We've got a customer that rents teaching kits to farming colleges, and they want a small tracked robot that drives itself round a vegetable plot and steers clear of obstacles by ultrasound. Student groups will have it for a few weeks each, knock it about, rewire it and send it back dusty. So they need to be able to change the electronics without soldering, and the rental people must be able to replace worn running gear with hand tools. It works on dry days only. Call it 100 a year, mid-priced: cost matters, but not as much as units coming back dead.

It should carry 5 kg on level ground at about 0.3 m/s, turn on the spot with that load, climb a 25 degree bank empty and clear 15 mm clods. It must notice a post or a leg a metre away, ahead and off both front corners. Empty weight under 2.5 kg, and it has to go in their 350 x 300 x 200 mm carry box ready wired. It also needs a camera, satellite positioning and a long-range radio link. They already own the soil probes: a 12 x 28 mm body, 40 mm long, with three 50 mm needles, pushed in by hand. One has to travel on board. Their chargers give 12.6 V on a 5.5 x 2.1 mm plug, so plan on an 11.1 V lithium supply, about 40 W in steady driving, charged without opening anything.

We're a normal small robotics outfit: our own machining and assembly, and outside firms for castings, mouldings, circuit boards, printed parts, sheet metal and catalogue components.

**Design reasoning**

## What the plot and the students ask

I plan on 2.1 kg empty, so 7.1 kg or 70 N loaded. I assume a rolling resistance of 0.2 and a sideways friction of 0.6 on soil.

- **Straight and loaded:** 0.2 x 70 = 14 N, or 7 N a track.
- **Turning on the spot, loaded:** with 185 mm of track on the ground and 206 mm between tracks, scrub adds 0.6 x 70 x 185 / 4 / 206 = 9.4 N. The total is 16.4 N a track, the worst steady case.
- **25 degree bank, empty:** 8.7 N of weight and 3.7 N of rolling, or 6.2 N a track.
- **One wheel on a clod:** two diagonal wheels may carry everything, 35 N each.

## Keeping the drive out of the soil

| Choice | Taken | Alternative | Why it loses |
|---|---|---|---|
| Drive position | Raised sprocket, axis 81 mm up | Rear sprocket on the ground | Teeth run in the crumbs, and the motor would have to move with a rear tensioner |
| Gearmotor | 37 mm, 6 mm shaft | 25 mm, usually with a 4 mm shaft | Bending at peak pull is about 150 MPa against 51 |
| Wheels | Fixed axles | Sprung arms | More pivots to wear and break, at only 0.3 m/s |
| Frame | Folded sheet | Moulded tub | A large tool for 100 a year |
| Electronics | Plug-in modules on breadboards | One soldered board | Students couldn't rewire it |

The track runs in a triangle: sprocket on top, raised idler in front, three road wheels and a rear wheel. The frame's belly is 20 mm up. The price is a short wrap: the track touches only 29 degrees of the sprocket, one or two teeth. The tooth flanks are therefore arcs about the next seat, which stand square to the links and don't push them out.

## Torque, from track to motor

Eighteen teeth at 8 mm pitch give a pitch radius of 23 mm. Turning loaded needs 16.4 N x 0.023 m = 0.38 N m. The gearmotor is rated at 0.49 N m, or 21 N a track. The driver limits current to 2.2 A, which gives 0.78 N m and 34 N.

Driving straight with 5 kg takes 0.16 N m. At 11.1 V the motor then turns at about 169 rpm, and 169 / 60 x 0.144 m = 0.41 m/s.

The sprocket has no outer bearing. With 10 N of track tension, peak pull loads it with about 36 N, 26.5 mm from the coupling's mouth. On the shaft's flatted section (18.5 mm³) that is 51 MPa. An aluminium coupling carries two toothed discs 28 mm apart. A set screw drives it from the shaft's flat, and two flats drive the outer disc.

## Wheels that come apart

Each of the ten wheels is two 47 mm discs on a turned hub, with two 4 x 9 x 4 mm bearings. The track's guide horns run between the discs, with 0.7 mm clear on each side. An M4 screw passes through the bearings, a tube between their inner rings and a sleeve on the side plate. The clamp force therefore misses the balls.

The rear axles slide in slots, from y = 120 to 134 mm. A new track is taut at about 125. The 9 mm left takes up some 17 mm of wear, about two links. Both rear screws go into one hexagon tie bar. At peak pull the track draws each rear wheel forward with 2 x 44 x cos 9° = 87 N, and the bar takes the bending that would otherwise twist the plates' tails. In reverse it draws each front idler back with 81 N, and the unbraced nose takes that alone: 81 N x 31 mm on its weakest section, 33 mm of 2 mm sheet, is about 114 MPa against a yield of 193, before fatigue and the stress peaks at its holes. The sleeve's 12 mm foot bridges the slot.

## Frame and deck

Two flanged side plates stand 140 mm apart inside. A folded tray joins them low down and carries the cells and the probe; the top plate closes the frame. A 1 mm clear sheet insulates the electronics from the metal.

Three ultrasonic modules stand at the front edge, one ahead and two turned out by 45 degrees. Their pins point down, so the plugs come up through windows in the deck. A plain plug would fit either way round, and the pins reach 1.5 mm below the top plate, so a keyed window alone would stop it too late. Each plug therefore wears a key, with a finger that stands 3 mm past the plug's mouth and has its own notch in the window. When the plug is the wrong way round, the finger meets the top plate and stops it 3 - 1.5 = 1.5 mm short of the pins. The camera hangs under the deck and looks through a hole in the front lip; the lip's second hole is free.

| Piece | Material | Process |
|---|---|---|
| Side plates, top plate, battery tray | aluminium 5052-H32, 2 mm | laser, brake, anodise |
| Wheel and sprocket discs | aluminium 5052-H32, 2 mm | laser, tumble, anodise |
| Deck sheet | acrylic, 1 mm | laser |
| Hubs, axle sleeves | aluminium 6061-T6 | turned from bar |
| Couplings | aluminium 6061-T6 | turned, flats milled, cross hole drilled |
| Tie bar | aluminium 6061-T6 | sawn hexagon, ends faced and tapped |
| Ranger feet, camera foot, probe clip, plug keys | PA12 | printed from powder |
| Driver board | FR4 | etched and assembled |

At 100 a year none of these needs a mould or die. The sheet-metal parts keep one thickness and one 2 mm bend radius. Sheet this thin holds under three M4 threads, so the flanges take clinch nuts.

Bought in: acetal link tracks on steel pins, gearmotors, bearings, brass standoffs, modules, breadboards, cell holder, switch, socket and screws.

## Supply and wiring

Three 18650 cells give 11.1 V through a protection board, the main switch and a 7.5 A fuse. Rated driving takes 2 x 1.46 A x 11.1 V = 32 W, and the electronics about 5 W.

Motor leads stay inside the side plates and rise through a grommet, away from the tracks. Each ranger's four wires turn under the deck and come up through their own grommet. The probe's coiled lead is held by a P-clip, which takes the pull.

## Assembly and service

1. Fit the cell holder and probe clip to the tray.
2. Build each side flat on the bench: clinch nuts, motor, coupling, sprocket, four wheels.
3. Join the sides with the tray, then add the tie bar and rear wheels.
4. Glue a key to each ranger plug: with the mouth up and the key towards you, the 5 V wire is on the right. Build the deck separately and screw it on from above.
5. Wrap the tracks, close them with a pin, draw the tie bar back and tighten.
6. Add breadboards, modules and jumpers, then cells and probe.

Once the track is slack, a wheel comes off by its axle screw, which has a lock nut inside the frame on all but the rear wheels. Cells come out through the open rear.

## Check against the brief

- **5 kg on level ground:** met for the drives, 0.38 N m needed against 0.49, or 0.38 x 7.5 / 7.1 = 0.40 if the robot grows to 2.5 kg empty. Missed for space: the largest space free of boards on the wired deck is a strip of about 35 x 80 mm, so most loads need a rack. Before release a lift-off one must be added over the wires, clear of the main switch, within the 200 - 165 = 35 mm of height still free and the 2.5 - 2.1 = 0.4 kg that it shares with the screw terminals. Tipping with the load that high, and satellite reception and radio range under it, have to be checked.
- **0.3 m/s loaded:** met by calculation, 0.41 m/s; soil to be tested.
- **Turning on the spot, loaded:** met by calculation at the friction assumed, 16.4 N a track against 21; to be tested.
- **25 degree bank:** force met, 6.2 N against 21 N a track. Grip isn't shown: it takes 12.4 / 18.7 = 0.66 of the load on the tracks, more than the 0.6 assumed sideways. Links with deeper ribs must be chosen, and tested on loose soil.
- **15 mm clods:** met on firm ground, 20 mm under the belly. Open on loose soil: if tests show the tracks sinking more than 20 - 15 = 5 mm, the belly must be raised.
- **Carry box:** met without the rack. Against 350 x 300 x 200 mm, it is 248 mm wide, about 293 mm long with new tracks and 302 mm with the tensioner fully back, and about 165 mm high over the wires.
- **Under 2.5 kg:** met without the rack and the screw terminals. Adding up the pieces gives about 2.1 kg.
- **Obstacles at a metre:** three directions covered, with gaps between the narrow beams. Thin posts and legs are to be tested, and rangers added if any are missed.
- **Driving itself:** not shown. The master's program isn't part of this design yet, and satellite fixes stray by metres: how it keeps to the plot has to be worked out.
- **Knocks:** not shown. The rangers stand unguarded at the front edge; bump tests must settle what guard they need.
- **Camera, positioning, radio, probe on board:** met, all are fitted. Radio range and satellite reception under the jumpers are to be tested.
- **11.1 V, about 40 W steady:** met, 37 W at rated torque. With both motors at their current limit, the robot draws about 54 W.
- **Charging without opening:** met, through a 5.5 x 2.1 mm socket in the deck, at 3 x 4.2 = 12.6 V.
- **No soldering, hand tools:** met for modules, wheels, sprockets and tracks. Spare motors are supplied with their leads soldered on, and spare hubs with their bearings fitted, as one of the two is pressed in.
- **Dry days, dust:** bearings are shielded, but the gearboxes and deck are open. Dust life to be tested.
- **Mid-priced:** not costed; parts and labour have to be priced for 100 a year.

Four weak spots stay open. The overhung sprockets need an outer bearing unless the gearmotor's maker allows their side load. The short wrap and the unsprung tensioner are to be tested for jumping and jamming, and a spring added if they fail. The unbraced nose needs a fatigue sum, and a brace if that fails. Jumpers can shake loose or be pulled out in rental use. That can send a unit back dead, a miss against the brief: before release the fitted modules' wires must move to screw terminals, which cost money and deck space still to be found. The model doesn't show these changes yet: it has no load rack, its track links don't have the deeper ribs, and its modules are still wired with jumpers instead of screw terminals. Run time depends on the cells chosen and isn't fixed.

design.py (build123d, millimetres) builds the pieces and their assembly, and ends with product, the parts list, where each made piece names the folder of its shop programs. Its other words: bodies: what moves as one, the first standing still; joins: how the copies of a body hold; joints: a tree, each at 0 in the pose drawn; couples: gears, screws, belts and cables; rolls: how it runs on the floor; cables: drawn only; order: each copy with the way it comes from, and how far; show: about six seconds of the product at work; along: threaded on before the wire is fixed; in_place: wound, tied or threaded where it sits; carries: the load of its use; yearly: how many are made in a year; spec: the ratings, loads, sizes and flows of such a product; drives: what moves each axis; tools: tool points with their payload. Part 1 of 2:

FILE: design.py
"""Tracked farm crawler with three ultrasonic rangers. It faces -y; +x is its left side."""

import math

from build123d import *
from build123d.topology.shape_core import SkipClean


# Sheet metal
SHEET, BEND_R = 2, 2
BEND_OUT = BEND_R + SHEET
M3_CLOSE, M3_CLEAR, M4_CLEAR = 3.2, 3.4, 4.5
CLINCH = {3: (4.2, 6.3, 1.5), 4: (5.4, 7.9, 2)}  # self-clinching nuts: shank and hole, body, height
WASHER, END_WASHER = 0.8, 1
LEAD_IN = 0.3

# Track
TRACK_X, TRACK_WIDTH = 103, 42
PITCH, LINKS = 8, 81  # from pin to pin when it is pulled, with each pin against the far side of its eye
KNUCKLE_R, RIB_DEPTH, RIB_WIDTH = 1.9, 3.8, 1.4
TRACK_PIN_D, KNUCKLE_PLAY = 1.4, 0.25
EYE_Y = PITCH - KNUCKLE_PLAY / 2
TIGHT_KNUCKLES = [(3.3, 8), (12.3, 18)]  # spans from the link's middle; they grip the link's own pin
FREE_KNUCKLES = [(0, 3), (8.3, 12), (18.3, TRACK_WIDTH / 2)]  # they turn on the next pin
WEB_WIDTH, WEB_LENGTH, WEB_THICK = 38, 3.6, 3
HORN_X, HORN_THICK, HORN_HEIGHT = 6.8, 2, 6.5
TOOTH_WINDOW = 3.4

# Wheels
WHEEL_D, WHEEL_GAP = 47, 17
WHEEL_WIDTH = WHEEL_GAP + 2 * SHEET
WHEEL_WINDOW = (12.5, 18.5, 72, 1.5)  # inner radius, outer radius, angle, corner
SPACER_AF, SPACER_CIRCLE, SPACER_THREAD = 5, 9.5, 7
HUB_D, HUB_PILOT, HUB_BORE = 13, 11, 7.6
BEARING_BORE, BEARING_D, BEARING_WIDTH, INNER_RING_D = 4, 9, 4, 5.6  # 684 bearing
# The inboard bearing is pressed to its shoulder (N7); the outboard one slides in (H7) until it meets the tube, short of its own shoulder.
SEATS = {"pressed": (BEARING_D - 0.012, BEARING_WIDTH), "sliding": (BEARING_D + 0.008, BEARING_WIDTH + 0.2)}  # bore, depth
MARK_Z, MARK_WIDTH, MARK_DEPTH = -4, 2, 0.5  # a groove round the hub marks its pressed end
SLEEVE_D, SLEEVE_NOSE, NOSE_LENGTH, SLEEVE_BORE = 8, 6, 1.5, 4.1
SLEEVE_FOOT_D, SLEEVE_FOOT = 12, 2
TUBE_BORE, TUBE_D, TUBE_LENGTH = 4.2, 6, WHEEL_WIDTH - 2 * BEARING_WIDTH
TIE_AF, TIE_THREAD = 10, 10
AXLE_Z = RIB_DEPTH + KNUCKLE_R + WHEEL_D / 2
ROAD_WHEELS_Y, IDLER = (-60, 0, 60), (-110, 62.5)
TENSION_SLOT = (120, 134)  # a new track is taut at 125: 10 mm of slack to close it, and two links' length for wear
WHEEL_TURNS = (-20, 15, 0, 40, -10)

# Drive: the track wraps only 29 degrees of the sprocket, so the flanks stand square to the links and don't push them out.
# The rear wheel is set to about 10 N of tension. The count of teeth divides by three: the two discs line up whichever holes meet.
SPROCKET = (-28, 81)
TEETH, SPROCKET_D, SPROCKET_GAP, SEAT_R, FLANK_SWEEP = 18, 52, 28, 2.1, 45
PITCH_R = PITCH / 2 / math.sin(math.pi / TEETH)
SPROCKET_WINDOW = (10.5, 18, 70, 3.2)
GEARBOX_D, GEARBOX_LENGTH, MOTOR_D, MOTOR_LENGTH, MOTOR_TAGS = 37, 24, 35, 31, 26  # 37 mm gearmotor
BOSS_D, BOSS_LENGTH, MOTOR_OFFSET, MOTOR_CIRCLE, MOTOR_THREAD = 12, 6, 7, 15.5, 5  # its standard face
SHAFT_D, SHAFT_FLAT, SHAFT_LENGTH, SHAFT_CHAMFER = 6, 5.4, 22, 0.5
COUPLING_D, COLLAR_D, COLLAR_LENGTH, SET_SCREW = 12, 15, 7, (4, 5)
SPIGOT_D, SPIGOT_FLATS, SPIGOT_LENGTH, END_THREAD = 8, 6.5, 1.8, 10
SHAFT_HOLE_DEPTH = 15.5  # the shaft's end seats on its floor and sets the sprocket in line with the wheels

# Side plates: outline corners are (y, z, radius)
SIDE_X, SIDE_TOP = 72, 109
INSIDE_X = SIDE_X - SHEET
COUPLING_FROM = INSIDE_X + SHAFT_LENGTH - SHAFT_HOLE_DEPTH
COUPLING_LENGTH = TRACK_X + SPROCKET_GAP / 2 - COUPLING_FROM
SIDE_BEND_Z = SIDE_TOP - BEND_OUT
FLANGES, FLANGE_WIDTH, FLANGE_MITRE, NOTCH_Z = [(-70, -10), (31, 87)], 18, (12, 9), 103.5
NOSE_Y, BELLY_Z, TAIL_END = -121, 20, 146
SIDE_OUTLINE = [(FLANGES[0][0], SIDE_BEND_Z, 0), (FLANGES[0][0], 102, 1), (NOSE_Y, 98, 22), (NOSE_Y, 57, 10),
                (-68, BELLY_Z, 15), (TAIL_END, BELLY_Z, 5), (TAIL_END, 39, 6), (FLANGES[1][1], 56, 15),
                (FLANGES[1][1], SIDE_BEND_Z, 0), (FLANGES[1][0], SIDE_BEND_Z, 0), (FLANGES[1][0], NOTCH_Z, 1),
                (FLANGES[0][1], NOTCH_Z, 1), (FLANGES[0][1], SIDE_BEND_Z, 0)]
NOSE_SEAT = (-106, 79)  # spare seat for the gearmotor
NOSE_HOLES, NOSE_HOLE = 19, 3
SLANT_SLOTS, SLANT_PITCH, SLANT_LENGTH, SPARE_HOLE = [(y - 4, 52) for y in ROAD_WHEELS_Y[:2]], 11, 8, (-37, 42)
DECK_SCREW_X, DECK_SCREWS_Y = 61, (-49, -25, 49, 78)

# Top plate and its clear insulating sheet
DECK_WIDTH, DECK_FRONT, DECK_REAR, DECK_CORNER = 142, -94, 109, 2
LIP_WIDTH, LIP_ROOT, LIP_ANGLE, LIP_LENGTH, LIP_CORNER = 100, -101, 80, 25, 12
LAMP_D, LAMP_SPACING, LAMP_DOWN = 13, 55, 10.5
CLEAR_SHEET, HEAD_WINDOW = 1, 8
DECK_Z = SIDE_TOP + SHEET + CLEAR_SHEET
GROMMETS, GROMMET_HOLE, GROMMET_BORE, GROMMET_D = [(-19, -63), (-19, 92)], 11, 8, 14
SWITCH_AT, SWITCH_BODY, SWITCH_DEPTH = (-40, 97), (19, 12.7), 11
SWITCH_TAG, SWITCH_TAGS, RECEPTACLE = (0.8, 4.8, 17.1), 7, (3.6, 8, 7)
JACK_AT, JACK_D, JACK_DEPTH = (-60, 98), 8, 13  # 5.5 x 2.1 charging socket

# Battery tray, battery and soil probe
TRAY_Y, TRAY_LENGTH, TRAY_TOP, TRAY_FLANGE = 62, 76, 52, 17
TRAY_SCREWS_Y, TRAY_SCREW_Z = (TRAY_Y - 26, TRAY_Y + 26), 41.5
HOLDER_Y, HOLDER, HOLDER_FLOOR, HOLDER_SCREWS = 68, (77, 61, 18), 3, 87
CELL_D, CELL_LENGTH, CELL_PITCH, CELL_BAY = 18.4, 65, 19.6, 18.8  # 18650 cell
HOLDER_EAR, FINGER_GAP = 2, 32
CELL_Z = HOLDER_FLOOR + CELL_D / 2
PROBE_AT, PROBE = (-58, 88), (12, 40, 28)  # where its needles leave the body; thick, long, high
NEEDLE_D, NEEDLE_LENGTH, NEEDLE_PITCH = 3, 50, 9
SHEATH_LENGTH, SHEATH_WIDTH, SOCKET_LENGTH, FUNNEL = 55, 6, 12, 2
CLIP_WALL, CLIP_ARM, ARM_WIDTH, CLIP_PLAY = 1.6, 2.5, 10, 0.3
CLIP_BARB, BARB_LAND, BARB_RAMP, ARM_TIP = 1.5, 0.5, 5.5, 0.8
CLIP_SCREWS, CLIP_FOOT, FOOT_WIDTH = [(10, -50), (13.5, 4)], 3, 9  # from the probe's place
LEAD_D, LEAD_CLAMP_AT, LEAD_CLAMP = 4.5, (50, 92), (8, 8, 1)  # screw to lead, width, strip
COIL_FROM, COIL_R, COIL_TURNS, COIL_PITCH = (-35, 128, 53), 14, 6, 5

# Rangers and camera: each faces -y, with the back of its board at y = 0 and its seat at z = 0
PCB = 1.6
RANGERS = [(55, -78, 45), (0, -88, 0), (-55, -78, -45)]  # x, y, turn
RANGER, RANGER_HOLES, CAN_D, CAN_LENGTH, CAN_SPACING, CAN_MOUTH = (45, 20), 41, 16, 12, 26, 12.6
CAN_RIM_D, CAN_RIM = 16.8, 1.5  # the rolled seam round a can's foot
LEDGE, CORNER_HOLE, CORNER_IN = 1.5, 2, 2
HEADER_Z, PLUG_END = 4.2, 12.5
PIN, PIN_Y, PIN_BEND, PIN_DROP = 0.64, 4, 0.8, 6  # the HC-SR04's right-angle header: square pins, behind the board and past its lower edge
HOUSING_LENGTH, CONTACT_GRIP = 14, 0.02  # its four-way 2.54 mm socket housing
PLUG_KEY, KEY_COLLAR, KEY_GLUE = (4, 2.5, 3), (1.2, 4.5), 0.1  # the key's finger (wide, thick, past the plug's mouth) and collar (wall, length)
KEY_NOTCH = (5, 4.5, 1)  # the finger's way through foot and deck, back from the row of pins (wide, long, corner)
PLUG_WINDOW, RANGER_GROMMET_Y = (11.5, 4, 1), 20  # the housing's way through foot and deck (wide, long, corner), and its wires' way back
FOOT_BASE, POST_DEPTH, POST_HEIGHT, POST_EDGE, PILOT_D = 2.5, 7, 6.5, 2.5, 1.3
FOOT_SCREWS, FOOT_EDGE, RANGER_SCREW_Y, CAMERA_SCREW_Y = 17, 3.5, 8, 19.5
CAMERA_AT, CAMERA, CAMERA_HOLES, LENS_Z = (-LAMP_SPACING / 2, -94), (40, 27), 36, 11.6

# Driver board
DRIVER_AT, DRIVER, DRIVER_LIFT = (-19, -48), (30, 124), 5
DRIVER_HOLES = [(x, y) for x in (-11, 11) for y in (15, 109)]
TERMINAL_IN, TERMINAL_X, TERMINAL_PITCH, LOGIC_Y, LOGIC_PITCH, LOGIC_PINS = 5.5, 6, 5, 41, 2.5, 8
DRIVER_Z = DECK_Z + DRIVER_LIFT

# Breadboards and what is plugged into them, on the 2.54 mm grid
GRID, SOCKET, SOCKET_DEPTH, BREAD_HEIGHT = 2.54, 0.8, 6, 9
BREAD_AT, BREAD, BREAD_ROWS, BREAD_KEYS = (24.5, 26.5), (55, 165), 63, (-66, 0, 66)
MINI_AT, MINI, MINI_ROWS = (-52.5, -20), (35, 47), 17
COLUMNS = [s * (k + 1.5) for s in (-1, 1) for k in range(5)]
RAILS = {"far ground": -9.5, "5 V": -8.5, "3.3 V": 8.5, "near ground": 9.5}
RAIL_ROWS = [r for r in range(2, 61) if r % 6 != 1]
BREAD_Z = DECK_Z + BREAD_HEIGHT
HEADER, PLUG, PLUG_HEIGHT = 2.5, 2.2, 10
MASTER_ROW, MASTER_PINS, MASTER = 43, 19, (25, 51)
RADIO_ROW, RADIO_PINS, RADIO = 25, 8, (20, 22)
GPS_ROW, GPS_PINS, GPS = 9, 4, (22, 30)
SHIFTER_ROW, SHIFTER_PINS, SHIFTER = 9, 6, (15, 16)

BASE = (Align.CENTER, Align.CENTER, Align.MIN)
HANG = (Align.CENTER, Align.CENTER, Align.MAX)
FLIP = Rot(180, 0, 0)


# ---------------------------------------------------------------- the track's path

def pitch_line(tail_y):
    """The line of the track's pins, forward from the top of the sprocket: (length, point at a distance) for each arc and run."""
    wrap = WHEEL_D / 2 + KNUCKLE_R
    wheels = [(*SPROCKET, PITCH_R), (*IDLER, wrap), (ROAD_WHEELS_Y[0], AXLE_Z, wrap), (tail_y, AXLE_Z, wrap), (*SPROCKET, PITCH_R)]
    on = lambda w, a: Vector(w[0] + w[2] * math.cos(a), w[1] + w[2] * math.sin(a))
    line, arrive = [], math.pi / 2
    for w, after in zip(wheels, wheels[1:]):
        span = math.dist(w[:2], after[:2])
        leave = math.atan2(after[1] - w[1], after[0] - w[0]) - math.acos((w[2] - after[2]) / span)
        start, run = on(w, leave), on(after, leave) - on(w, leave)
        line.append(((leave - arrive) % math.tau * w[2], lambda s, w=w, a=arrive: on(w, a + s / w[2])))
        line.append((run.length, lambda s, p=start, way=run.normalized(): p + way * s))
        arrive = leave
    return line + [(math.inf, lambda s: on(wheels[0], arrive + s / PITCH_R))]


def track_pins(tail_y):
    """Every pin's (y, z), one pitch from the last; the final one is the first again when the track is taut."""
    line = pitch_line(tail_y)

    def point(s):
        for length, at in line:
            if s <= length:
                return at(s)
            s -= length

    pins, s = [point(0)], 0
    for _ in range(LINKS):
        for _ in range(4):
            s += PITCH - (point(s) - pins[-1]).length
        pins.append(point(s))
    return [(p.X, p.Y) for p in pins]


def taut_tail():
    """Where the rear wheel stands in its slot when the track is taut."""
    y = sum(TENSION_SLOT) / 2
    for _ in range(6):
        y += (SPROCKET[0] - track_pins(y)[-1][0]) / 2
    return y


WHEEL_CENTRES = [IDLER, *((y, AXLE_Z) for y in ROAD_WHEELS_Y), (taut_tail(), AXLE_Z)]


# ---------------------------------------------------------------- sketches

def rounded_polygon(corners):
    """A sketch through (x, y, radius) corners."""
    with BuildSketch() as sketch:
        Polygon(*[c[:2] for c in corners], align=None)
        for x, y, r in corners:
            if r:
                fillet(sketch.vertices().sort_by_distance((x, y, 0))[0], r)
    return sketch.sketch


def window(inner, outer, angle, corner):
    """A curved window about the +x axis."""
    with BuildSketch() as sketch:
        Circle(outer)
        Circle(inner, mode=Mode.SUBTRACT)
        side = 2 * outer * math.tan(math.radians(angle / 2))
        Polygon((0, 0), (2 * outer, -side), (2 * outer, side), align=None, mode=Mode.INTERSECT)
        fillet(sketch.vertices(), corner)
    return sketch.sketch


def bend_section(angle):
    """The section of a bend that leaves the origin along +x and curls toward +y."""
    with BuildSketch() as sketch:
        with BuildLine():
            outer = CenterArc((0, BEND_OUT), BEND_OUT, -90, angle)
            inner = CenterArc((0, BEND_OUT), BEND_R, -90, angle)
            Line(outer @ 0, inner @ 0)
            Line(outer @ 1, inner @ 1)
        make_face()
    return sketch.sketch


MOTOR_HOLES = [Pos(MOTOR_OFFSET, 0) * Rot(0, 0, 30 + 60 * k) * Pos(MOTOR_CIRCLE, 0) for k in range(6)]  # from the shaft


def side_web():
    """The upright part of a side plate, in the robot's y and z."""
    outline = rounded_polygon(SIDE_OUTLINE)
    with BuildSketch() as sketch:
        add(outline)
        with Locations(*WHEEL_CENTRES[:-1]):
            Circle(M4_CLEAR / 2, mode=Mode.SUBTRACT)
        with Locations((sum(TENSION_SLOT) / 2, AXLE_Z)):
            SlotCenterToCenter(TENSION_SLOT[1] - TENSION_SLOT[0], M4_CLEAR, mode=Mode.SUBTRACT)
        with Locations(SPROCKET, NOSE_SEAT):
            Circle(BOSS_D / 2 + 0.1, mode=Mode.SUBTRACT)
            with Locations(*MOTOR_HOLES):
                Circle(M3_CLEAR / 2, mode=Mode.SUBTRACT)
        with Locations(NOSE_SEAT), GridLocations(0, NOSE_HOLES, 1, 2):
            Circle(NOSE_HOLE / 2, mode=Mode.SUBTRACT)
        with Locations(*SLANT_SLOTS), GridLocations(SLANT_PITCH, 0, 3, 1):
            SlotCenterToCenter(SLANT_LENGTH, M3_CLEAR, rotation=-45, mode=Mode.SUBTRACT)
        with Locations(SPARE_HOLE, *((y, TRAY_SCREW_Z) for y in TRAY_SCREWS_Y)):
            Circle(M3_CLEAR / 2, mode=Mode.SUBTRACT)
    return sketch.sketch


def side_flanges():
    """The two top flanges of a side plate: x along the robot, y from the end of the bend."""
    (a, b), (c, d), width = *FLANGES, FLANGE_WIDTH - BEND_OUT
    front = rounded_polygon([(a, 0, 0), (b, 0, 0), (b, width, 2), (a + FLANGE_MITRE[0], width, 2), (a, width - FLANGE_MITRE[1], 2)])
    rear = rounded_polygon([(c, 0, 0), (d, 0, 0), (d, width, 2), (c, width, 2)])
    with BuildSketch() as sketch:
        add([front, rear])
        with Locations(*((y, SIDE_X - BEND_OUT - DECK_SCREW_X) for y in DECK_SCREWS_Y)):
            Circle(CLINCH[4][0] / 2, mode=Mode.SUBTRACT)
    return sketch.sketch


RANGER_SEATS = [Pos(x, y, DECK_Z) * Rot(0, 0, turn) for x, y, turn in RANGERS]
CAMERA_SEAT = Pos(*CAMERA_AT, SIDE_TOP) * Rot(0, 180, 0)
RANGER_BOLTS = [seat * Pos(s * FOOT_SCREWS / 2, RANGER_SCREW_Y) for seat in RANGER_SEATS for s in (-1, 1)]
CAMERA_BOLTS = [CAMERA_SEAT * Pos(s * FOOT_SCREWS / 2, CAMERA_SCREW_Y) for s in (-1, 1)]
FOOT_HOLES = [(p.position.X, p.position.Y) for p in RANGER_BOLTS + CAMERA_BOLTS]
PLUG_WINDOWS = [Pos(0, 0, -DECK_Z) * seat * Pos(0, PIN_Y) for seat in RANGER_SEATS]
RANGER_GROMMETS = [seat * Pos(0, RANGER_GROMMET_Y) for seat in RANGER_SEATS]
CABLE_HOLES = GROMMETS + [(p.position.X, p.position.Y) for p in RANGER_GROMMETS]
DRIVER_POSTS = [(DRIVER_AT[0] + x, DRIVER_AT[1] + y) for x, y in DRIVER_HOLES]
# The small breadboard covers the second hole on the right.
DECK_SCREWS = [(s * DECK_SCREW_X, y) for s in (1, -1) for y in DECK_SCREWS_Y if (s, y) != (-1, DECK_SCREWS_Y[1])]


def plug_window():
    """The way through for a ranger's plug, with a notch behind it for the finger of its key."""
    with BuildSketch() as sketch:
        RectangleRounded(*PLUG_WINDOW)
        RectangleRounded(*KEY_NOTCH, align=(Align.CENTER, Align.MIN))
    return sketch.sketch


def deck_face():
    """What the top plate and its clear sheet share: outline, screw holes, cable holes, windows for the rangers' plugs, and the seats of the switch and the charging socket."""
    opening = plug_window()
    with BuildSketch() as sketch:
        with Locations((0, (DECK_FRONT + DECK_REAR) / 2)):
            RectangleRounded(DECK_WIDTH, DECK_REAR - DECK_FRONT, DECK_CORNER)
        with Locations(*DECK_SCREWS):
            Circle(M4_CLEAR / 2, mode=Mode.SUBTRACT)
        with Locations(*DRIVER_POSTS, *FOOT_HOLES):
            Circle(M3_CLEAR / 2, mode=Mode.SUBTRACT)
        with Locations(*CABLE_HOLES):
            Circle(GROMMET_HOLE / 2, mode=Mode.SUBTRACT)
        with Locations(*PLUG_WINDOWS):
            add(opening, mode=Mode.SUBTRACT)
        with Locations(SWITCH_AT):
            Rectangle(SWITCH_BODY[0] + 0.2, SWITCH_BODY[1] + 0.2, mode=Mode.SUBTRACT)  # cut-out of a 21 x 15 rocker
        with Locations(JACK_AT):
            Circle(JACK_D / 2 + 0.1, mode=Mode.SUBTRACT)
    return sketch.sketch


def top_face():
    """The level part of the top plate, with the tongue that runs out to the lip."""
    deck = deck_face()
    with BuildSketch() as sketch:
        add(deck)
        with Locations((0, (LIP_ROOT + DECK_FRONT) / 2)):
            Rectangle(LIP_WIDTH, DECK_FRONT - LIP_ROOT)
    return sketch.sketch


def lip_face():
    """The lip, with y running down from the end of its bend."""
    half = LIP_WIDTH / 2
    outline = rounded_polygon([(-half, 0, 0), (half, 0, 0), (half, LIP_LENGTH, LIP_CORNER), (-half, LIP_LENGTH, LIP_CORNER)])
    with BuildSketch() as sketch:
        add(outline)
        with Locations((0, LAMP_DOWN)), GridLocations(LAMP_SPACING, 0, 2, 1):
            Circle(LAMP_D / 2, mode=Mode.SUBTRACT)
    return sketch.sketch


TRAY_HALF = INSIDE_X - BEND_OUT
HOLDER_BOLTS = [(s * HOLDER_SCREWS / 2, HOLDER_Y) for s in (-1, 1)]
CLIP_BOLTS = [*((PROBE_AT[0] + x, PROBE_AT[1] + y) for x, y in CLIP_SCREWS), LEAD_CLAMP_AT]


def tray_floor():
    with BuildSketch() as sketch:
        Rectangle(2 * TRAY_HALF, TRAY_LENGTH)
        with Locations(*((x, y - TRAY_Y) for x, y in HOLDER_BOLTS + CLIP_BOLTS)):
            Circle(M3_CLEAR / 2, mode=Mode.SUBTRACT)
    return sketch.sketch


def tray_flange():
    """One flange of the battery tray: x along the robot from the tray's middle, y from the end of the bend."""
    half, depth = TRAY_LENGTH / 2, TRAY_FLANGE - BEND_OUT
    outline = rounded_polygon([(-half, 0, 0), (half, 0, 0), (half, depth, 3), (-half, depth, 3)])
    with BuildSketch() as sketch:
        add(outline)
        with Locations(*((y - TRAY_Y, TRAY_TOP - BEND_OUT - TRAY_SCREW_Z) for y in TRAY_SCREWS_Y)):
            Circle(CLINCH[3][0] / 2, mode=Mode.SUBTRACT)
    return sketch.sketch


def spoked(diameter, window_sizes, hole):
    """A disc with three windows and, between them, three holes for the spacers' screws."""
    opening = window(*window_sizes)
    with BuildSketch() as sketch:
        Circle(diameter / 2)
        with PolarLocations(0, 3, 30):
            add(opening, mode=Mode.SUBTRACT)
        with PolarLocations(SPACER_CIRCLE, 3, 90):
            Circle(hole / 2, mode=Mode.SUBTRACT)
    return sketch.sketch


def toothed():
    """A sprocket disc without its bore: round seats for the knuckles, and flanks that are arcs about the next seat."""
    blank, half = spoked(SPROCKET_D, SPROCKET_WINDOW, M3_CLOSE), 180 / TEETH
    with BuildSketch() as gap:
        with BuildLine():
            CenterArc((0, 0), SEAT_R, 90 + half, 180 - 2 * half)
            upper = CenterArc(Vector(PITCH, 0).rotate(Axis.Z, 90 + half), PITCH - SEAT_R, half - 90, FLANK_SWEEP)
            lower = CenterArc(Vector(PITCH, 0).rotate(Axis.Z, -90 - half), PITCH - SEAT_R, 90 - half, -FLANK_SWEEP)
            Line(upper @ 1, lower @ 1)
        make_face()
    with BuildSketch() as sketch:
        add(blank)
        with PolarLocations(PITCH_R, TEETH, 90):
            add(gap.sketch, mode=Mode.SUBTRACT)
    return sketch.sketch


# ---------------------------------------------------------------- frame

def make_right_side_plate():
    """Its outer face lies on z = 0, and the flanges point inward along +z."""
    web, flanges, bend = side_web(), side_flanges(), bend_section(90)
    with BuildPart() as plate:
        extrude(web, SHEET, dir=(0, 0, 1))
        for front, rear in FLANGES:
            extrude(Plane((front, SIDE_BEND_Z, 0), (0, 1, 0), (1, 0, 0)) * bend, rear - front, dir=(1, 0, 0))
        extrude(Plane((0, SIDE_TOP, BEND_OUT), (1, 0, 0), (0, -1, 0)) * flanges, SHEET, dir=(0, -1, 0))
    return plate.part


def make_left_side_plate():
    right = make_right_side_plate()
    with BuildPart() as plate:
        add(right)
        mirror(about=Plane.XY, mode=Mode.REPLACE)
    return plate.part


def make_top_plate():
    top, lip, bend, a = top_face(), lip_face(), bend_section(LIP_ANGLE), math.radians(LIP_ANGLE)
    outward = Vector(0, -math.sin(a), math.cos(a))
    lip_plane = Plane(Vector(0, LIP_ROOT, -BEND_R) + outward * BEND_OUT, (1, 0, 0), -outward)
    with BuildPart() as plate:
        extrude(top, SHEET, dir=(0, 0, 1))
        extrude(Plane((-LIP_WIDTH / 2, LIP_ROOT, SHEET), (0, -1, 0), (1, 0, 0)) * bend, LIP_WIDTH, dir=(1, 0, 0))
        extrude(lip_plane * lip, SHEET, dir=-outward)
    return plate.part


def make_deck_sheet():
    """Its windows let the frame's screws and the camera's nuts bear on metal; the feet, the driver board and the switch hold it down."""
    deck = deck_face()
    with BuildPart() as sheet:
        extrude(deck, CLEAR_SHEET, dir=(0, 0, 1))
        with Locations(*DECK_SCREWS, *FOOT_HOLES[len(RANGER_BOLTS):]):
            Cylinder(HEAD_WINDOW / 2, CLEAR_SHEET, align=BASE, mode=Mode.SUBTRACT)
    return sheet.part


def make_battery_tray():
    """The cross member: a shallow channel, its top face on z = 0."""
    floor, flange, bend = tray_floor(), tray_flange(), bend_section(90)
    with BuildPart() as tray:
        extrude(Plane((TRAY_HALF, -TRAY_LENGTH / 2, 0), (1, 0, 0), (0, 1, 0)) * bend, TRAY_LENGTH, dir=(0, 1, 0))
        extrude(Plane((INSIDE_X, 0, -BEND_OUT), (0, 1, 0), (-1, 0, 0)) * flange, SHEET, dir=(-1, 0, 0))
        mirror(about=Plane.YZ)
        extrude(floor, SHEET, dir=(0, 0, -1))
    return tray.part


# ---------------------------------------------------------------- wheels and sprockets

def make_wheel_disc():
    face = spoked(WHEEL_D, WHEEL_WINDOW, M3_CLEAR)
    with BuildPart() as disc:
        extrude(face, SHEET, dir=(0, 0, 1))
        Cylinder(HUB_PILOT / 2 + 0.1, SHEET, align=BASE, mode=Mode.SUBTRACT)
    return disc.part


def make_wheel_hub():
    """A pilot for each disc, and two seats for 684 bearings; the sliding one lets the axle's clamp pass through the tube, not the balls."""
    with BuildPart() as hub:
        Cylinder(HUB_D / 2, WHEEL_GAP)
        with Locations((0, 0, MARK_Z)):
            Cylinder(HUB_D / 2, MARK_WIDTH, mode=Mode.SUBTRACT)
            Cylinder(HUB_D / 2 - MARK_DEPTH, MARK_WIDTH)
        Cylinder(HUB_PILOT / 2, WHEEL_WIDTH)
        for end, (bore, depth) in zip((FLIP, Pos()), SEATS.values()):
            with Locations(end * Pos(0, 0, WHEEL_WIDTH / 2)):
                CounterBoreHole(HUB_BORE / 2, bore / 2, depth)
        ends = hub.edges().filter_by(GeomType.CIRCLE).group_by(Axis.Z)
        chamfer(ends[0] + ends[-1], LEAD_IN)
    return hub.part


SLEEVE_LENGTH = TRACK_X - WHEEL_WIDTH / 2 - SIDE_X


def make_axle_sleeve():
    """It stands on the side plate with a foot that is wide enough to bridge the tension slot; its nose bears on the inner ring only."""
    with BuildPart() as sleeve:
        Cylinder(SLEEVE_FOOT_D / 2, SLEEVE_FOOT, align=BASE)
        chamfer(sleeve.edges().filter_by(GeomType.CIRCLE), LEAD_IN)
        Cylinder(SLEEVE_D / 2, SLEEVE_LENGTH - NOSE_LENGTH, align=BASE)
        chamfer(sleeve.edges().sort_by(Axis.Z)[-1], LEAD_IN)
        Cylinder(SLEEVE_NOSE / 2, SLEEVE_LENGTH, align=BASE)
        Hole(SLEEVE_BORE / 2)
    return sleeve.part


def make_tie_bar():
    """Both rear axles are screwed into it, so the tracks' pull bends this bar and not the plates' tails; it is drawn back by hand to tension them."""
    with BuildPart() as bar:
        with BuildSketch():
            RegularPolygon(TIE_AF / 2, 6, major_radius=False)
        extrude(amount=INSIDE_X, both=True)
        with Locations(Pos(0, 0, INSIDE_X), FLIP * Pos(0, 0, INSIDE_X)):
            CounterBoreHole(1.65, 2, TIE_THREAD, TIE_THREAD + 3)  # M4
    return bar.part


def make_inner_sprocket_disc():
    face = toothed()
    with BuildPart() as disc:
        extrude(face, SHEET, dir=(0, 0, 1))
        Cylinder(COUPLING_D / 2 + 0.1, SHEET, align=BASE, mode=Mode.SUBTRACT)
    return disc.part


def make_outer_sprocket_disc():
    """The two flats of its bore take the torque from the coupling."""
    face = toothed()
    with BuildPart() as disc:
        extrude(face, SHEET, dir=(0, 0, 1))
        with BuildSketch():
            Circle(SPIGOT_D / 2 + 0.1)
            Rectangle(2 * SPIGOT_D, SPIGOT_FLATS + 0.2, mode=Mode.INTERSECT)
        extrude(amount=SHEET, mode=Mode.SUBTRACT)
    return disc.part


def make_coupling():
    """Reamed for the 6 mm motor shaft at z = 0, where a collar takes the set screw; the far end has two flats for the torque, and an M4 thread for the end screw."""
    with BuildPart() as coupling:
        Cylinder(COLLAR_D / 2, COLLAR_LENGTH, align=BASE)
        chamfer(coupling.edges().filter_by(GeomType.CIRCLE), LEAD_IN)
        Cylinder(COUPLING_D / 2, COUPLING_LENGTH, align=BASE)
        chamfer(coupling.edges().sort_by(Axis.Z)[-1], LEAD_IN)
        with Locations((0, 0, COUPLING_LENGTH)):
            Cylinder(SPIGOT_D / 2, SPIGOT_LENGTH, align=BASE)
        chamfer(coupling.edges().sort_by(Axis.Z)[-1], LEAD_IN)
        with Locations((0, 0, COUPLING_LENGTH)), GridLocations(0, SPIGOT_FLATS + 2, 1, 2):
            Box(SPIGOT_D, 2, SPIGOT_LENGTH, align=BASE, mode=Mode.SUBTRACT)
        with Locations(FLIP):
            CounterSinkHole(SHAFT_D / 2, SHAFT_D / 2 + LEAD_IN, SHAFT_HOLE_DEPTH - SHAFT_CHAMFER, 90)
            Hole(SHAFT_D / 2 - 0.1, SHAFT_HOLE_DEPTH)
        with Locations((0, 0, COUPLING_LENGTH + SPIGOT_LENGTH)):
            CounterBoreHole(1.65, 2, END_THREAD, END_THREAD + 3)
        with Locations(Pos(0, 0, COLLAR_LENGTH / 2) * Rot(-90, 0, 0)):
            Cylinder(SET_SCREW[0] / 2, COLLAR_D / 2, align=BASE, mode=Mode.SUBTRACT)  # M4
    return coupling.part


# ---------------------------------------------------------------- printed holders and the driver board

def board_foot(hole_spacing, screw_y):
    """A ledge under the board's edge, a post behind each of its lower corners, and between them a tongue for the two bolts."""
    length, tongue, rearward = hole_spacing + 2 * POST_EDGE, FOOT_SCREWS + 2 * FOOT_EDGE, (Align.CENTER, Align.MIN, Align.MIN)
    with BuildPart() as foot:
        Box(length, POST_DEPTH, POST_HEIGHT, align=rearward)
        Box(tongue, POST_DEPTH, POST_HEIGHT, align=rearward, mode=Mode.SUBTRACT)
        Box(tongue, screw_y + FOOT_EDGE, FOOT_BASE, align=rearward)
        fillet(foot.edges().filter_by(Axis.Z).group_by(Axis.Y)[-1], 1)
        Box(length, PCB, LEDGE, align=(Align.CENTER, Align.MAX, Align.MIN))
        with Locations(Plane.XZ * Pos(0, LEDGE + CORNER_IN)), GridLocations(hole_spacing, 0, 2, 1):
            Hole(PILOT_D / 2)
        with Locations((0, screw_y)), GridLocations(FOOT_SCREWS, 0, 2, 1):
            Hole(M3_CLEAR / 2)
    return foot.part


def make_ranger_foot():
    """The header's pins go down through a window in the tongue, and their plug comes up into it from under the deck."""
    blank, opening = board_foot(RANGER_HOLES, RANGER_SCREW_Y), plug_window()
    with BuildPart() as foot:
        add(blank)
        with BuildSketch(), Locations((0, PIN_Y)):
            add(opening)
        extrude(amount=FOOT_BASE, mode=Mode.SUBTRACT)
        mouths = foot.edges(Select.LAST).group_by(Axis.Z)
        chamfer(mouths[0] + mouths[-1], LEAD_IN)
    return foot.part


def make_plug_key():
    """A collar glued round a ranger's plug, whose mouth is at z = 0. When the plug is the wrong way round, the finger meets the top plate before the plug meets the pins."""
    (wide, thick, past), (wall, length) = PLUG_KEY, KEY_COLLAR
    with BuildPart() as key:
        with Locations((0, 0, -HOUSING_LENGTH)):
            Box(4 * GRID + 2 * wall, GRID + 2 * wall, length, align=BASE)
        with Locations((0, GRID / 2, -HOUSING_LENGTH)):
            Box(wide, thick, HOUSING_LENGTH + past, align=(Align.CENTER, Align.MIN, Align.MIN))
            Box(4 * GRID + 2 * KEY_GLUE, GRID + KEY_GLUE, length, align=(Align.CENTER, Align.MAX, Align.MIN), mode=Mode.SUBTRACT)
        chamfer(key.edges().group_by(Axis.Z)[-1], LEAD_IN)
    return key.part


def make_camera_foot():
    return board_foot(CAMERA_HOLES, CAMERA_SCREW_Y)


SOCKET_WIDTH, SOCKET_HEIGHT = PROBE[0] + 2 * CLIP_PLAY, PROBE[2] + 2 * CLIP_PLAY
CLIP_HEIGHT = SOCKET_HEIGHT + 2 * CLIP_ARM


def make_probe_clip():
    """A sheath for the needles, open at its end for soil to fall out, and a socket for the body, which stands out at the tail for finger and thumb.
    Two springy arms lead the probe in from 2 mm off, and their 45 degree barbs let go at a pull of about 13 N; bumps act across them."""
    slot, socket, barb = SHEATH_WIDTH / 2, SOCKET_WIDTH / 2, PROBE[1] + CLIP_PLAY
    crest, tip = barb + CLIP_BARB, barb + CLIP_BARB + BARB_LAND + BARB_RAMP
    with BuildPart() as clip:
        with BuildSketch(Plane.YZ):
            Polygon((0, 0), (tip, 0), (tip, ARM_TIP), (crest + BARB_LAND, CLIP_ARM + CLIP_BARB), (crest, CLIP_ARM + CLIP_BARB), (barb, CLIP_ARM), (0, CLIP_ARM), align=None)
        extrude(amount=ARM_WIDTH / 2, both=True)
        mirror(about=Plane.XY.offset(CLIP_HEIGHT / 2))
        with BuildSketch():
            Polygon((0, -SHEATH_LENGTH), (slot + CLIP_WALL, -SHEATH_LENGTH), (slot + CLIP_WALL, -3 * FUNNEL), (socket + CLIP_WALL, -CLIP_WALL),
                    (socket + CLIP_WALL, SOCKET_LENGTH - 3 * FUNNEL), (socket + CLIP_WALL + FUNNEL / 2, SOCKET_LENGTH), (0, SOCKET_LENGTH), align=None)
            mirror(about=Plane.YZ)
        extrude(amount=CLIP_HEIGHT)
        for x, y in CLIP_SCREWS:
            with BuildSketch():
                SlotCenterPoint((x / 2 + FOOT_WIDTH / 4, y), (x, y), FOOT_WIDTH)
            extrude(amount=CLIP_FOOT)
        with BuildSketch(Plane.XY.offset(CLIP_ARM)):
            Polygon((0, -SHEATH_LENGTH), (slot, -SHEATH_LENGTH), (slot, -2 * FUNNEL), (slot + FUNNEL, 0), (socket, 0),
                    (socket, SOCKET_LENGTH - 2 * FUNNEL), (socket + FUNNEL - CLIP_PLAY, SOCKET_LENGTH), (0, SOCKET_LENGTH), align=None)
            mirror(about=Plane.YZ)
        extrude(amount=SOCKET_HEIGHT, mode=Mode.SUBTRACT)
        with Locations(*CLIP_SCREWS):
            Hole(M3_CLEAR / 2)
    return clip.part


def make_driver_board():
    with BuildPart() as board:
        with BuildSketch():
            Rectangle(*DRIVER, align=(Align.CENTER, Align.MIN))
            with Locations(*DRIVER_HOLES):
                Circle(1.6, mode=Mode.SUBTRACT)
        extrude(amount=PCB)
    return board.part


# ---------------------------------------------------------------- bought: track, drive and fasteners

def track_link():
    """Its own pin lies on the x axis, the next one a pitch along y; +z is the wheels' side. The teeth pass through two windows and push on its round knuckles."""
    with BuildPart() as link:
        with Locations((0, EYE_Y / 2, -KNUCKLE_R)):
            Box(WEB_WIDTH, WEB_LENGTH, WEB_THICK, align=BASE)
            Box(WEB_WIDTH + 2, RIB_WIDTH, RIB_DEPTH - KNUCKLE_R, align=HANG)
        for y, spans in ((0, TIGHT_KNUCKLES), (EYE_Y, FREE_KNUCKLES)):
            for start, end in spans:
                with BuildSketch(Plane.YZ.offset(start)):
                    with Locations((y, 0)):
                        Circle(KNUCKLE_R)
                    with Locations(((y + EYE_Y / 2) / 2, 0)):
                        Rectangle(EYE_Y / 2, 2)
                extrude(amount=end - start)
        with BuildSketch(Plane.YZ.offset(HORN_X)), Locations((EYE_Y / 2, 0)):
            Trapezoid(WEB_LENGTH, HORN_HEIGHT, 82, align=(Align.CENTER, Align.MIN))
        extrude(amount=HORN_THICK / 2, both=True)
        mirror(about=Plane.YZ)
        with GridLocations(SPROCKET_GAP + SHEET, 0, 2, 1):
            Box(TOOTH_WINDOW, PITCH, 3 * RIB_DEPTH, align=(Align.CENTER, Align.MIN, Align.CENTER), mode=Mode.SUBTRACT)
            Cylinder(KNUCKLE_R, TOOTH_WINDOW, rotation=(0, 90, 0))
        for y, d in ((0, TRACK_PIN_D), (EYE_Y, TRACK_PIN_D + KNUCKLE_PLAY)):
            with Locations((0, y, 0)):
                Cylinder(d / 2, TRACK_WIDTH, rotation=(0, 90, 0), mode=Mode.SUBTRACT)
    return link.part


def make_track():
    """A model tank's track, sold as a length of moulded links on steel pins; drawn closed and pulled taut round the wheels."""
    link, pins = track_link(), track_pins(WHEEL_CENTRES[-1][0])
    with BuildPart() as pin:
        Cylinder(TRACK_PIN_D / 2, TRACK_WIDTH, rotation=(0, 90, 0))
    places = [Pos(0, *a) * Rot(math.degrees(math.atan2(b[1] - a[1], b[0] - a[0])), 0, 0) for a, b in zip(pins, pins[1:])]
    return Compound([place * part for place in places for part in (link, pin.part)])


def make_gearmotor():
    """Gearbox, motor can and brush cap; the mounting face is z = 0, and the shaft lies on the z axis."""
    back = -GEARBOX_LENGTH - MOTOR_LENGTH
    with BuildPart() as motor:
        with Locations((MOTOR_OFFSET, 0)):
            Cylinder(GEARBOX_D / 2, GEARBOX_LENGTH, align=HANG)
            Cylinder(MOTOR_D / 2, -back, align=HANG)
        rims = motor.edges().filter_by(GeomType.CIRCLE).sort_by(Axis.Z)
        chamfer([rims[0], rims[-1]], 0.5)
        Cylinder(BOSS_D / 2, BOSS_LENGTH, align=BASE)
        with Locations((MOTOR_OFFSET, 0, back)):
            Cylinder(5, 2.5, align=HANG)
            with GridLocations(MOTOR_TAGS, 0, 2, 1):
                Box(0.5, 2.8, 4, align=HANG)
        with Locations(*MOTOR_HOLES):
            Hole(1.5, MOTOR_THREAD)
        with Locations((0, 0, BOSS_LENGTH)):
            Hole(SHAFT_D / 2 + 0.02, BOSS_LENGTH + 16.5)
        with Locations((0, 0, -8)):
            Cylinder(7.1, 3.2, mode=Mode.SUBTRACT)
    return motor.part


def make_gearmotor_shaft():
    """The output shaft with its flat, and the last gear inside the gearbox."""
    with BuildPart() as shaft:
        with Locations((0, 0, -16)):
            Cylinder(SHAFT_D / 2, SHAFT_LENGTH + 16, align=BASE)
        chamfer(shaft.edges().sort_by(Axis.Z)[-1], SHAFT_CHAMFER)
        with Locations((0, 0, -8)):
            Cylinder(7, 3)
        with Locations((0, SHAFT_FLAT - SHAFT_D / 2, SHAFT_LENGTH)):
            Box(SHAFT_D, 1, SHAFT_HOLE_DEPTH, align=(Align.CENTER, Align.MIN, Align.MAX), mode=Mode.SUBTRACT)
    return shaft.part


def make_standoff(length):
    """A brass hexagon standoff, tapped M3 from both ends."""
    with BuildPart() as spacer:
        with BuildSketch():
            RegularPolygon(SPACER_AF / 2, 6, major_radius=False)
        extrude(amount=length / 2, both=True)
        with Locations(Pos(0, 0, length / 2), FLIP * Pos(0, 0, length / 2)):
            CounterBoreHole(1.25, 1.5, SPACER_THREAD)
    return spacer.part


HEADS = {("cap", 3): (5.5, 3, 2.5), ("cap", 4): (7, 4, 3), ("button", 3): (5.7, 1.65, 2)}  # across, high, key


def make_screw(kind, d, length):
    across, high, key = HEADS[kind, d]
    with BuildPart() as screw:
        Cylinder(across / 2, high, align=BASE)
        rim = screw.edges().sort_by(Axis.Z)[-1]
        if kind == "button":
            fillet(rim, 0.85 * high)
        else:
            chamfer(rim, d / 12)
        Cylinder(d / 2, length, align=HANG)
        with BuildSketch(Plane.XY.offset(high)):
            RegularPolygon(key / 2, 6, major_radius=False)
        extrude(amount=-0.55 * high, mode=Mode.SUBTRACT)
    return screw.part


def make_tapping_screw():
    with BuildPart() as screw:
        Cylinder(1.6, 1.4, align=BASE)
        fillet(screw.edges().sort_by(Axis.Z)[-1], 0.6)
        Cylinder(0.85, 6, align=HANG)
    return screw.part


def make_set_screw():
    with BuildPart() as screw:
        Cylinder(SET_SCREW[0] / 2, SET_SCREW[1], align=HANG)
        chamfer(screw.edges().sort_by(Axis.Z)[0], 0.45)
        with BuildSketch():
            RegularPolygon(1, 6, major_radius=False)
        extrude(amount=-2, mode=Mode.SUBTRACT)
    return screw.part


def make_clinch_nut(d):
    shank, body, high = CLINCH[d]
    with BuildPart() as nut:
        Cylinder(body / 2, high, align=BASE)
        Cylinder(shank / 2, 0.9, align=HANG)
        Hole(d / 2)
    return nut.part


def make_jack_nut():
    with BuildPart() as nut:
        with BuildSketch():
            RegularPolygon(6.5, 6, major_radius=False)
        extrude(amount=4)
        Hole(JACK_D / 2)
    return nut.part


def make_lock_nut(d):
    flats, body, high = {3: (5.5, 2.4, 4), 4: (7, 3.2, 5)}[d]
    with BuildPart() as nut:
        with BuildSketch():
            RegularPolygon(flats / 2, 6, major_radius=False)
        extrude(amount=body)
        Cylinder(0.47 * flats, high, align=BASE)
        Hole(d / 2)
    return nut.part


def make_ring(bore, outside, high):
    with BuildPart() as ring:
        Cylinder(outside / 2, high, align=BASE)
        Hole(bore / 2)
    return ring.part


def make_outer_ring():
    with BuildPart() as ring:
        Cylinder(BEARING_D / 2, BEARING_WIDTH, align=BASE)
        with Locations(FLIP, (0, 0, BEARING_WIDTH)):
            CounterBoreHole(INNER_RING_D / 2 + 0.05, 3.7, 0.3)
    return ring.part


# ---------------------------------------------------------------- bought: electrics

def make_ranger_board():
    with BuildPart() as board:
        with BuildSketch(Plane.XZ), Locations((0, LEDGE + RANGER[1] / 2)):
            Rectangle(*RANGER)
            with GridLocations(RANGER_HOLES, RANGER[1] - 2 * CORNER_IN, 2, 2):
                Circle(CORNER_HOLE / 2, mode=Mode.SUBTRACT)
        extrude(amount=PCB)
        with Locations(Plane.XZ * Pos(0, HEADER_Z)), GridLocations(GRID, 0, 4, 1):
            Hole(0.5)
        with Locations((0, 0, LEDGE + 12)), GridLocations(13, 0, 3, 1):
            Box(4, 1.5, 9, align=(Align.CENTER, Align.MIN, Align.CENTER))
    return board.part


def make_ranger_can():
    with BuildPart() as can:
        Cylinder(CAN_RIM_D / 2, CAN_RIM, align=BASE)
        fillet(can.edges().sort_by(Axis.Z)[-1], 0.3)
        Cylinder(CAN_D / 2, CAN_LENGTH, align=BASE)
        fillet(can.edges().sort_by(Axis.Z)[-1], 0.6)
        with Locations((0, 0, CAN_LENGTH)):
            Hole(CAN_MOUTH / 2, 2)
    return can.part


def make_ranger_mesh():
    with BuildPart() as mesh:
        Cylinder(CAN_MOUTH / 2, 1, align=BASE)
        with Locations((0, 0, 1)):
            for turn in (0, 90):
                with Locations(Rot(0, 0, turn)), GridLocations(1.4, 0, 9, 1):
                    Box(0.5, CAN_MOUTH, 0.3, align=HANG, mode=Mode.SUBTRACT)
    return mesh.part


def make_ranger_crystal():
    with BuildPart() as crystal:
        with BuildSketch():
            SlotOverall(10.5, 4)
        extrude(amount=3.5)
        fillet(crystal.edges().group_by(Axis.Z)[-1], 0.5)
    return crystal.part


def make_ranger_header():
    """The plastic strip of the right-angle header, on the back of the board."""
    with BuildPart() as header:
        with BuildSketch(Plane.XZ), Locations((0, HEADER_Z)):
            Rectangle(4 * GRID, HEADER)
            with GridLocations(GRID, 0, 4, 1):
                Rectangle(PIN, PIN, mode=Mode.SUBTRACT)
        extrude(amount=-HEADER)
    return header.part

def make_ranger_pin():
    """From its solder joint on the front of the board, back through board and header, and down past the board's lower edge."""
    front = Plane.XZ.offset(PCB) * Pos(0, HEADER_Z)
    with BuildPart() as pin:
        with BuildLine(Plane.YZ):
            FilletPolyline((-PCB, HEADER_Z), (PIN_Y, HEADER_Z), (PIN_Y, LEDGE - PIN_DROP), radius=PIN_BEND)
        with BuildSketch(front):
            Rectangle(PIN, PIN)
        sweep()
        with Locations(front):
            Cone(0.95, 0.35, 1.4, align=BASE)
    return pin.part


def make_ranger_plug():
    """A socket housing on four jumpers, with its mouth at z = 0; it is pushed up until the pins are home in its spring contacts."""
    with BuildPart() as plug:
        Box(4 * GRID, GRID, HOUSING_LENGTH, align=HANG)
        with GridLocations(GRID, 0, 4, 1):
            Box(PIN - CONTACT_GRIP, PIN - CONTACT_GRIP, PIN_DROP, align=HANG, mode=Mode.SUBTRACT)
        chamfer([edge for mouth in plug.faces().sort_by(Axis.Z)[-1].inner_wires() for edge in mouth.edges()], LEAD_IN)
    return plug.part


def make_four_way_plug():
    """Header and plug behind the camera."""
    with BuildPart() as plug:
        with Locations((0, 0, HEADER_Z)):
            Box(4 * GRID, PLUG_END, HEADER, align=(Align.CENTER, Align.MIN, Align.CENTER))
            with Locations((0, HEADER, HEADER / 2)), GridLocations(GRID, 0, 4, 1):
                Box(1.4, 4, 0.4, align=(Align.CENTER, Align.MIN, Align.MAX), mode=Mode.SUBTRACT)
    return plug.part


def make_camera_board():
    with BuildPart() as board:
        with BuildSketch(Plane.XZ):
            with Locations((0, LEDGE + CAMERA[1] / 2)):
                RectangleRounded(*CAMERA, 1)
            with Locations((0, LEDGE + CORNER_IN)), GridLocations(CAMERA_HOLES, 0, 2, 1):
                Circle(CORNER_HOLE / 2, mode=Mode.SUBTRACT)
        extrude(amount=PCB)
        with Locations(Plane.XZ * Pos(0, LENS_Z, PCB)):
            Box(8.5, 8.5, 4, align=BASE)
            Cylinder(4, 8, align=BASE)
            with Locations((0, 0, 8)):
                Hole(2, 0.5)
        with Locations((0, 0, LEDGE + 17)):
            Box(18, 1.8, 16, align=(Align.CENTER, Align.MIN, Align.CENTER))
    return board.part


def breadboard(size, rows, sockets):
    """A white block with a trough down its middle and a square socket at each (column, row)."""
    with BuildPart() as block:
        Box(*size, BREAD_HEIGHT, align=HANG)
        Box(2.5, size[1], 3, align=HANG, mode=Mode.SUBTRACT)
        if size == BREAD:
            with Locations(*((size[0] / 2, y, -BREAD_HEIGHT) for y in BREAD_KEYS)):
                Box(3, 4, 6, align=BASE, mode=Mode.SUBTRACT)
            with GridLocations(14 * GRID, 0, 2, 1):
                Box(0.5, size[1], 0.5, align=HANG, mode=Mode.SUBTRACT)
    corners = [(c * GRID - SOCKET / 2, (r - (rows - 1) / 2) * GRID - SOCKET / 2, -SOCKET_DEPTH) for c, r in sockets]
    with SkipClean():
        return block.part.cut(*(Solid.make_box(SOCKET, SOCKET, SOCKET_DEPTH + 1, Plane(corner)) for corner in corners))


def make_breadboard():
    return breadboard(BREAD, BREAD_ROWS, [(c, r) for c in COLUMNS for r in range(BREAD_ROWS)] + [(c, r) for c in RAILS.values() for r in RAIL_ROWS])


def make_small_breadboard():
    return breadboard(MINI, MINI_ROWS, [(c, r) for c in COLUMNS for r in range(MINI_ROWS)])


def plug_in_module(size, columns, pins, parts, shift=0):
    """A board on pin headers, whose pins fill the sockets' contacts; parts are (x, y, wide, long, high) on its top."""
    with BuildPart() as module:
        with Locations((shift, 0, HEADER)):
            Box(*size, PCB, align=BASE)
        with Locations(*((c * GRID, 0) for c in columns)):
            Box(HEADER - 0.4, pins * GRID, HEADER, align=BASE)
            with GridLocations(0, GRID, 1, pins):
                Box(SOCKET, SOCKET, SOCKET_DEPTH - 1, align=HANG)
        for x, y, *block in parts:
            with Locations((shift + x, y, HEADER + PCB)):
                Box(*block, align=BASE)
    return module.part


def make_master_board():
    return plug_in_module(MASTER, (-4.5, 4.5), MASTER_PINS, [(0, -12, 18, 25, 0.8), (0, -9, 16, 17, 3.1), (0, 10, 5, 5, 1), (0, 22.5, 7.5, 6, 2.8),
                                                              (-7.5, 21, 3, 4, 2), (7.5, 21, 3, 4, 2)])


def make_radio_board():
    return plug_in_module(RADIO, (-3.5, 3.5), RADIO_PINS, [(0, 1.5, 12, 13, 2.8), (4, -8, 2.5, 2.5, 1.3)])


def make_positioning_board():
    return plug_in_module(GPS, (-3.5,), GPS_PINS, [(0, 12, 6, 3, 1.5)], shift=1)


def make_patch_aerial():
    with BuildPart() as patch:
        with BuildSketch():
            RectangleRounded(18, 18, 2)
        extrude(amount=4)
    return patch.part


def make_level_shifter():
    return plug_in_module(SHIFTER, (-2.5, 2.5), SHIFTER_PINS, [(0, y, 3, 1.4, 1) for y in (-5.4, -1.8, 1.8, 5.4)])


def make_jumper_plug():
    with BuildPart() as plug:
        Box(PLUG, PLUG, PLUG_HEIGHT, align=BASE)
        Box(SOCKET, SOCKET, SOCKET_DEPTH - 1, align=HANG)
    return plug.part


def make_battery_holder():
    """Three troughs, whose lips and end springs grip the cells, with the walls cut away in the middle for a finger.
    The protection board lies in its floor, and the screws pass through ears outside."""
    with BuildPart() as holder:
        Box(*HOLDER, align=BASE)
        with Locations((0, 0, HOLDER_FLOOR + CELL_BAY / 2)), GridLocations(0, CELL_PITCH, 1, 3):
            Cylinder(CELL_BAY / 2, CELL_LENGTH + 4, rotation=(0, 90, 0), mode=Mode.SUBTRACT)
            Box(CELL_LENGTH + 4, CELL_D - 0.8, HOLDER[2], align=BASE, mode=Mode.SUBTRACT)
            with GridLocations(CELL_LENGTH + 2, 0, 2, 1):
                Cylinder(3, 2, rotation=(0, 90, 0))
        with Locations((0, 0, HOLDER_FLOOR + 1)):
            Box(FINGER_GAP, HOLDER[1], HOLDER[2], align=BASE, mode=Mode.SUBTRACT)
        with BuildSketch():
            SlotCenterToCenter(HOLDER_SCREWS, 9)
            with GridLocations(HOLDER_SCREWS, 0, 2, 1):
                Circle(M3_CLEAR / 2, mode=Mode.SUBTRACT)
        extrude(amount=HOLDER_EAR)
    return holder.part


def make_cell():
    with BuildPart() as cell:
        Cylinder(CELL_D / 2, CELL_LENGTH - 1.2, align=BASE)
        chamfer(cell.edges().filter_by(GeomType.CIRCLE), 0.4)
        Cylinder(3.3, CELL_LENGTH, align=BASE)
    return cell.part


def make_switch():
    with BuildPart() as switch:
        Box(21, 15, 2, align=BASE)
        Box(*SWITCH_BODY, SWITCH_DEPTH, align=HANG)
        with GridLocations(SWITCH_TAGS, 0, 2, 1):
            Box(*SWITCH_TAG, align=HANG)
        with BuildSketch(Plane.XZ):
            Polygon((-8.3, 2), (8.3, 2), (8.3, 5.1), (-8.3, 3.1), align=None)
        extrude(amount=5, both=True)
    return switch.part


def make_receptacle():
    """A fully insulated flag receptacle on a tag of the switch; its lead leaves sideways."""
    with BuildPart() as receptacle:
        Box(*RECEPTACLE, align=HANG)
        Box(*SWITCH_TAG[:2], SWITCH_TAG[2] - SWITCH_DEPTH, align=HANG, mode=Mode.SUBTRACT)
    return receptacle.part


def make_jack():
    with BuildPart() as jack:
        Cylinder(5, 2, align=BASE)
        Cylinder(JACK_D / 2, 8, align=HANG)
        Cylinder(3.25, JACK_DEPTH, align=HANG)
        with Locations((0, 0, 2)):
            Hole(2.8, 10)
        Cylinder(1, 9, align=HANG)
    return jack.part


def make_lead_clamp():
    """A P-clip: its screw is on the z axis, and draws the loop tight on the probe's lead."""
    reach, width, strip = LEAD_CLAMP
    with BuildPart() as clamp:
        with BuildSketch(Plane.XZ):
            with Locations((-width / 2, 0)):
                Rectangle(reach + width / 2, 2 * strip, align=(Align.MIN, Align.MIN))
            with Locations((reach, LEAD_D / 2 + strip)):
                Circle(LEAD_D / 2 + strip)
                Circle(LEAD_D / 2, mode=Mode.SUBTRACT)
        extrude(amount=width / 2, both=True)
        Hole(M3_CLEAR / 2)
    return clamp.part


def make_grommet():
    with BuildPart() as grommet:
        with Locations((0, 0, 0.75), (0, 0, -SHEET - CLEAR_SHEET - 0.75)):
            Cylinder(GROMMET_D / 2, 1.5)
        Cylinder(GROMMET_HOLE / 2, SHEET + CLEAR_SHEET, align=HANG)
        Hole(GROMMET_BORE / 2)
    return grommet.part


def make_soil_probe():
    """A potted body with three stainless needles, for temperature, moisture and salinity; it is pushed into the soil by hand."""
    with BuildPart() as probe:
        Box(*PROBE, align=(Align.CENTER, Align.MIN, Align.CENTER))
        fillet(probe.edges().filter_by(Axis.Y), 2)
        with Locations(Plane.XZ), GridLocations(0, NEEDLE_PITCH, 1, 3):
            Cylinder(NEEDLE_D / 2, NEEDLE_LENGTH, align=BASE)
        chamfer(probe.edges().group_by(Axis.Y)[0], NEEDLE_D / 3)
    return probe.part


# ---------------------------------------------------------------- places

SIDES = {"left": 1, "right": -1}


def across(side, x, y, z, turn=0):
    """A place on one side, its z axis pointing outward and its y axis up."""
    return Plane((side * x, y, z), (0, side, 0), (side, 0, 0)).location * Rot(0, 0, turn)


AXLES = [(s, *centre, turn) for s in SIDES.values() for centre, turn in zip(WHEEL_CENTRES, WHEEL_TURNS)]
FIXED_AXLES = [axle for axle in AXLES if axle[1:3] != WHEEL_CENTRES[-1]]
WHEELS = [across(s, TRACK_X, y, z, turn) for s, y, z, turn in AXLES]
SPROCKETS = [across(s, TRACK_X, *SPROCKET) for s in SIDES.values()]
SHAFTS = [across(s, INSIDE_X, *SPROCKET) for s in SIDES.values()]
MOTORS = [across(s, INSIDE_X, *SPROCKET, 90 - 90 * s) for s in SIDES.values()]  # each lies behind its shaft
COUPLINGS = [across(s, COUPLING_FROM, *SPROCKET) for s in SIDES.values()]
SPOKES = [Rot(0, 0, 120 * k) * Pos(0, SPACER_CIRCLE) for k in range(3)]
BEARING_SEATS = [w * Pos(0, 0, z) for w in WHEELS for z in (-WHEEL_WIDTH / 2, WHEEL_WIDTH / 2 - BEARING_WIDTH)]
RANGER_FRONTS = [seat * Plane.XZ.offset(PCB).location for seat in RANGER_SEATS]
CANS = [front * Pos(s * CAN_SPACING / 2, LEDGE + RANGER[1] / 2) for front in RANGER_FRONTS for s in (-1, 1)]
CORNER_SCREWS = [seat * Plane.XZ.offset(PCB).location * Pos(s * spacing / 2, LEDGE + CORNER_IN)
                 for seat, spacing in [*((r, RANGER_HOLES) for r in RANGER_SEATS), (CAMERA_SEAT, CAMERA_HOLES)] for s in (-1, 1)]
PROBE_SEAT = Pos(*PROBE_AT, TRAY_TOP + CLIP_ARM + PROBE[2] / 2)
RECEPTACLES = [Pos(SWITCH_AT[0] + s * SWITCH_TAGS / 2, SWITCH_AT[1], DECK_Z - SWITCH_DEPTH) for s in (-1, 1)]


def on_bread(column, row):
    return BREAD_AT[0] + column * GRID, BREAD_AT[1] + (row - (BREAD_ROWS - 1) / 2) * GRID, BREAD_Z


def on_mini(column, row):
    return MINI_AT[0] + column * GRID, MINI_AT[1] + (row - (MINI_ROWS - 1) / 2) * GRID, BREAD_Z


GPS_SEAT = Pos(on_bread(0, GPS_ROW + (GPS_PINS - 1) / 2))
RADIO_SEAT = Pos(on_bread(0, RADIO_ROW + (RADIO_PINS - 1) / 2))

# ---------------------------------------------------------------- wiring

UP, DOWN, AHEAD, ASTERN = (0, 0, 1), (0, 0, -1), (0, -1, 0), (0, 1, 0)
JUMPER_D, POWER_D = 1.3, 1.7  # 26 and 20 AWG
PLUGGED = []  # the sockets that hold a jumper's plug


def socket(place):
    """A wire's end: the points by which it leaves a plug in that socket."""
    PLUGGED.append(place)
    return [(Vector(place) + (0, 0, PLUG_HEIGHT), UP)]


def rail(name, row):
    return socket(on_bread(RAILS[name], row))


def master(side, pin):
    """Pins count from the aerial's end; side 1 is the near row."""
    return socket(on_bread(side * 5.5, MASTER_ROW + pin))


def radio(side, pin):
    """The Ra-02's pins, from the aerial's end. Side 1: ground, ground, 3.3 V, reset, DIO0 to DIO3; side -1: ground, NSS, MOSI, MISO, SCK, DIO5, DIO4, ground."""
    return socket(on_bread(side * 5.5, RADIO_ROW + pin))


def positioning(pin):
    return socket(on_bread(-5.5, GPS_ROW + pin))


def shifter(side, pin):
    """Side -1 is the 5 V row, side 1 the 3.3 V row."""
    return socket(on_mini(side * 3.5, SHIFTER_ROW + pin))
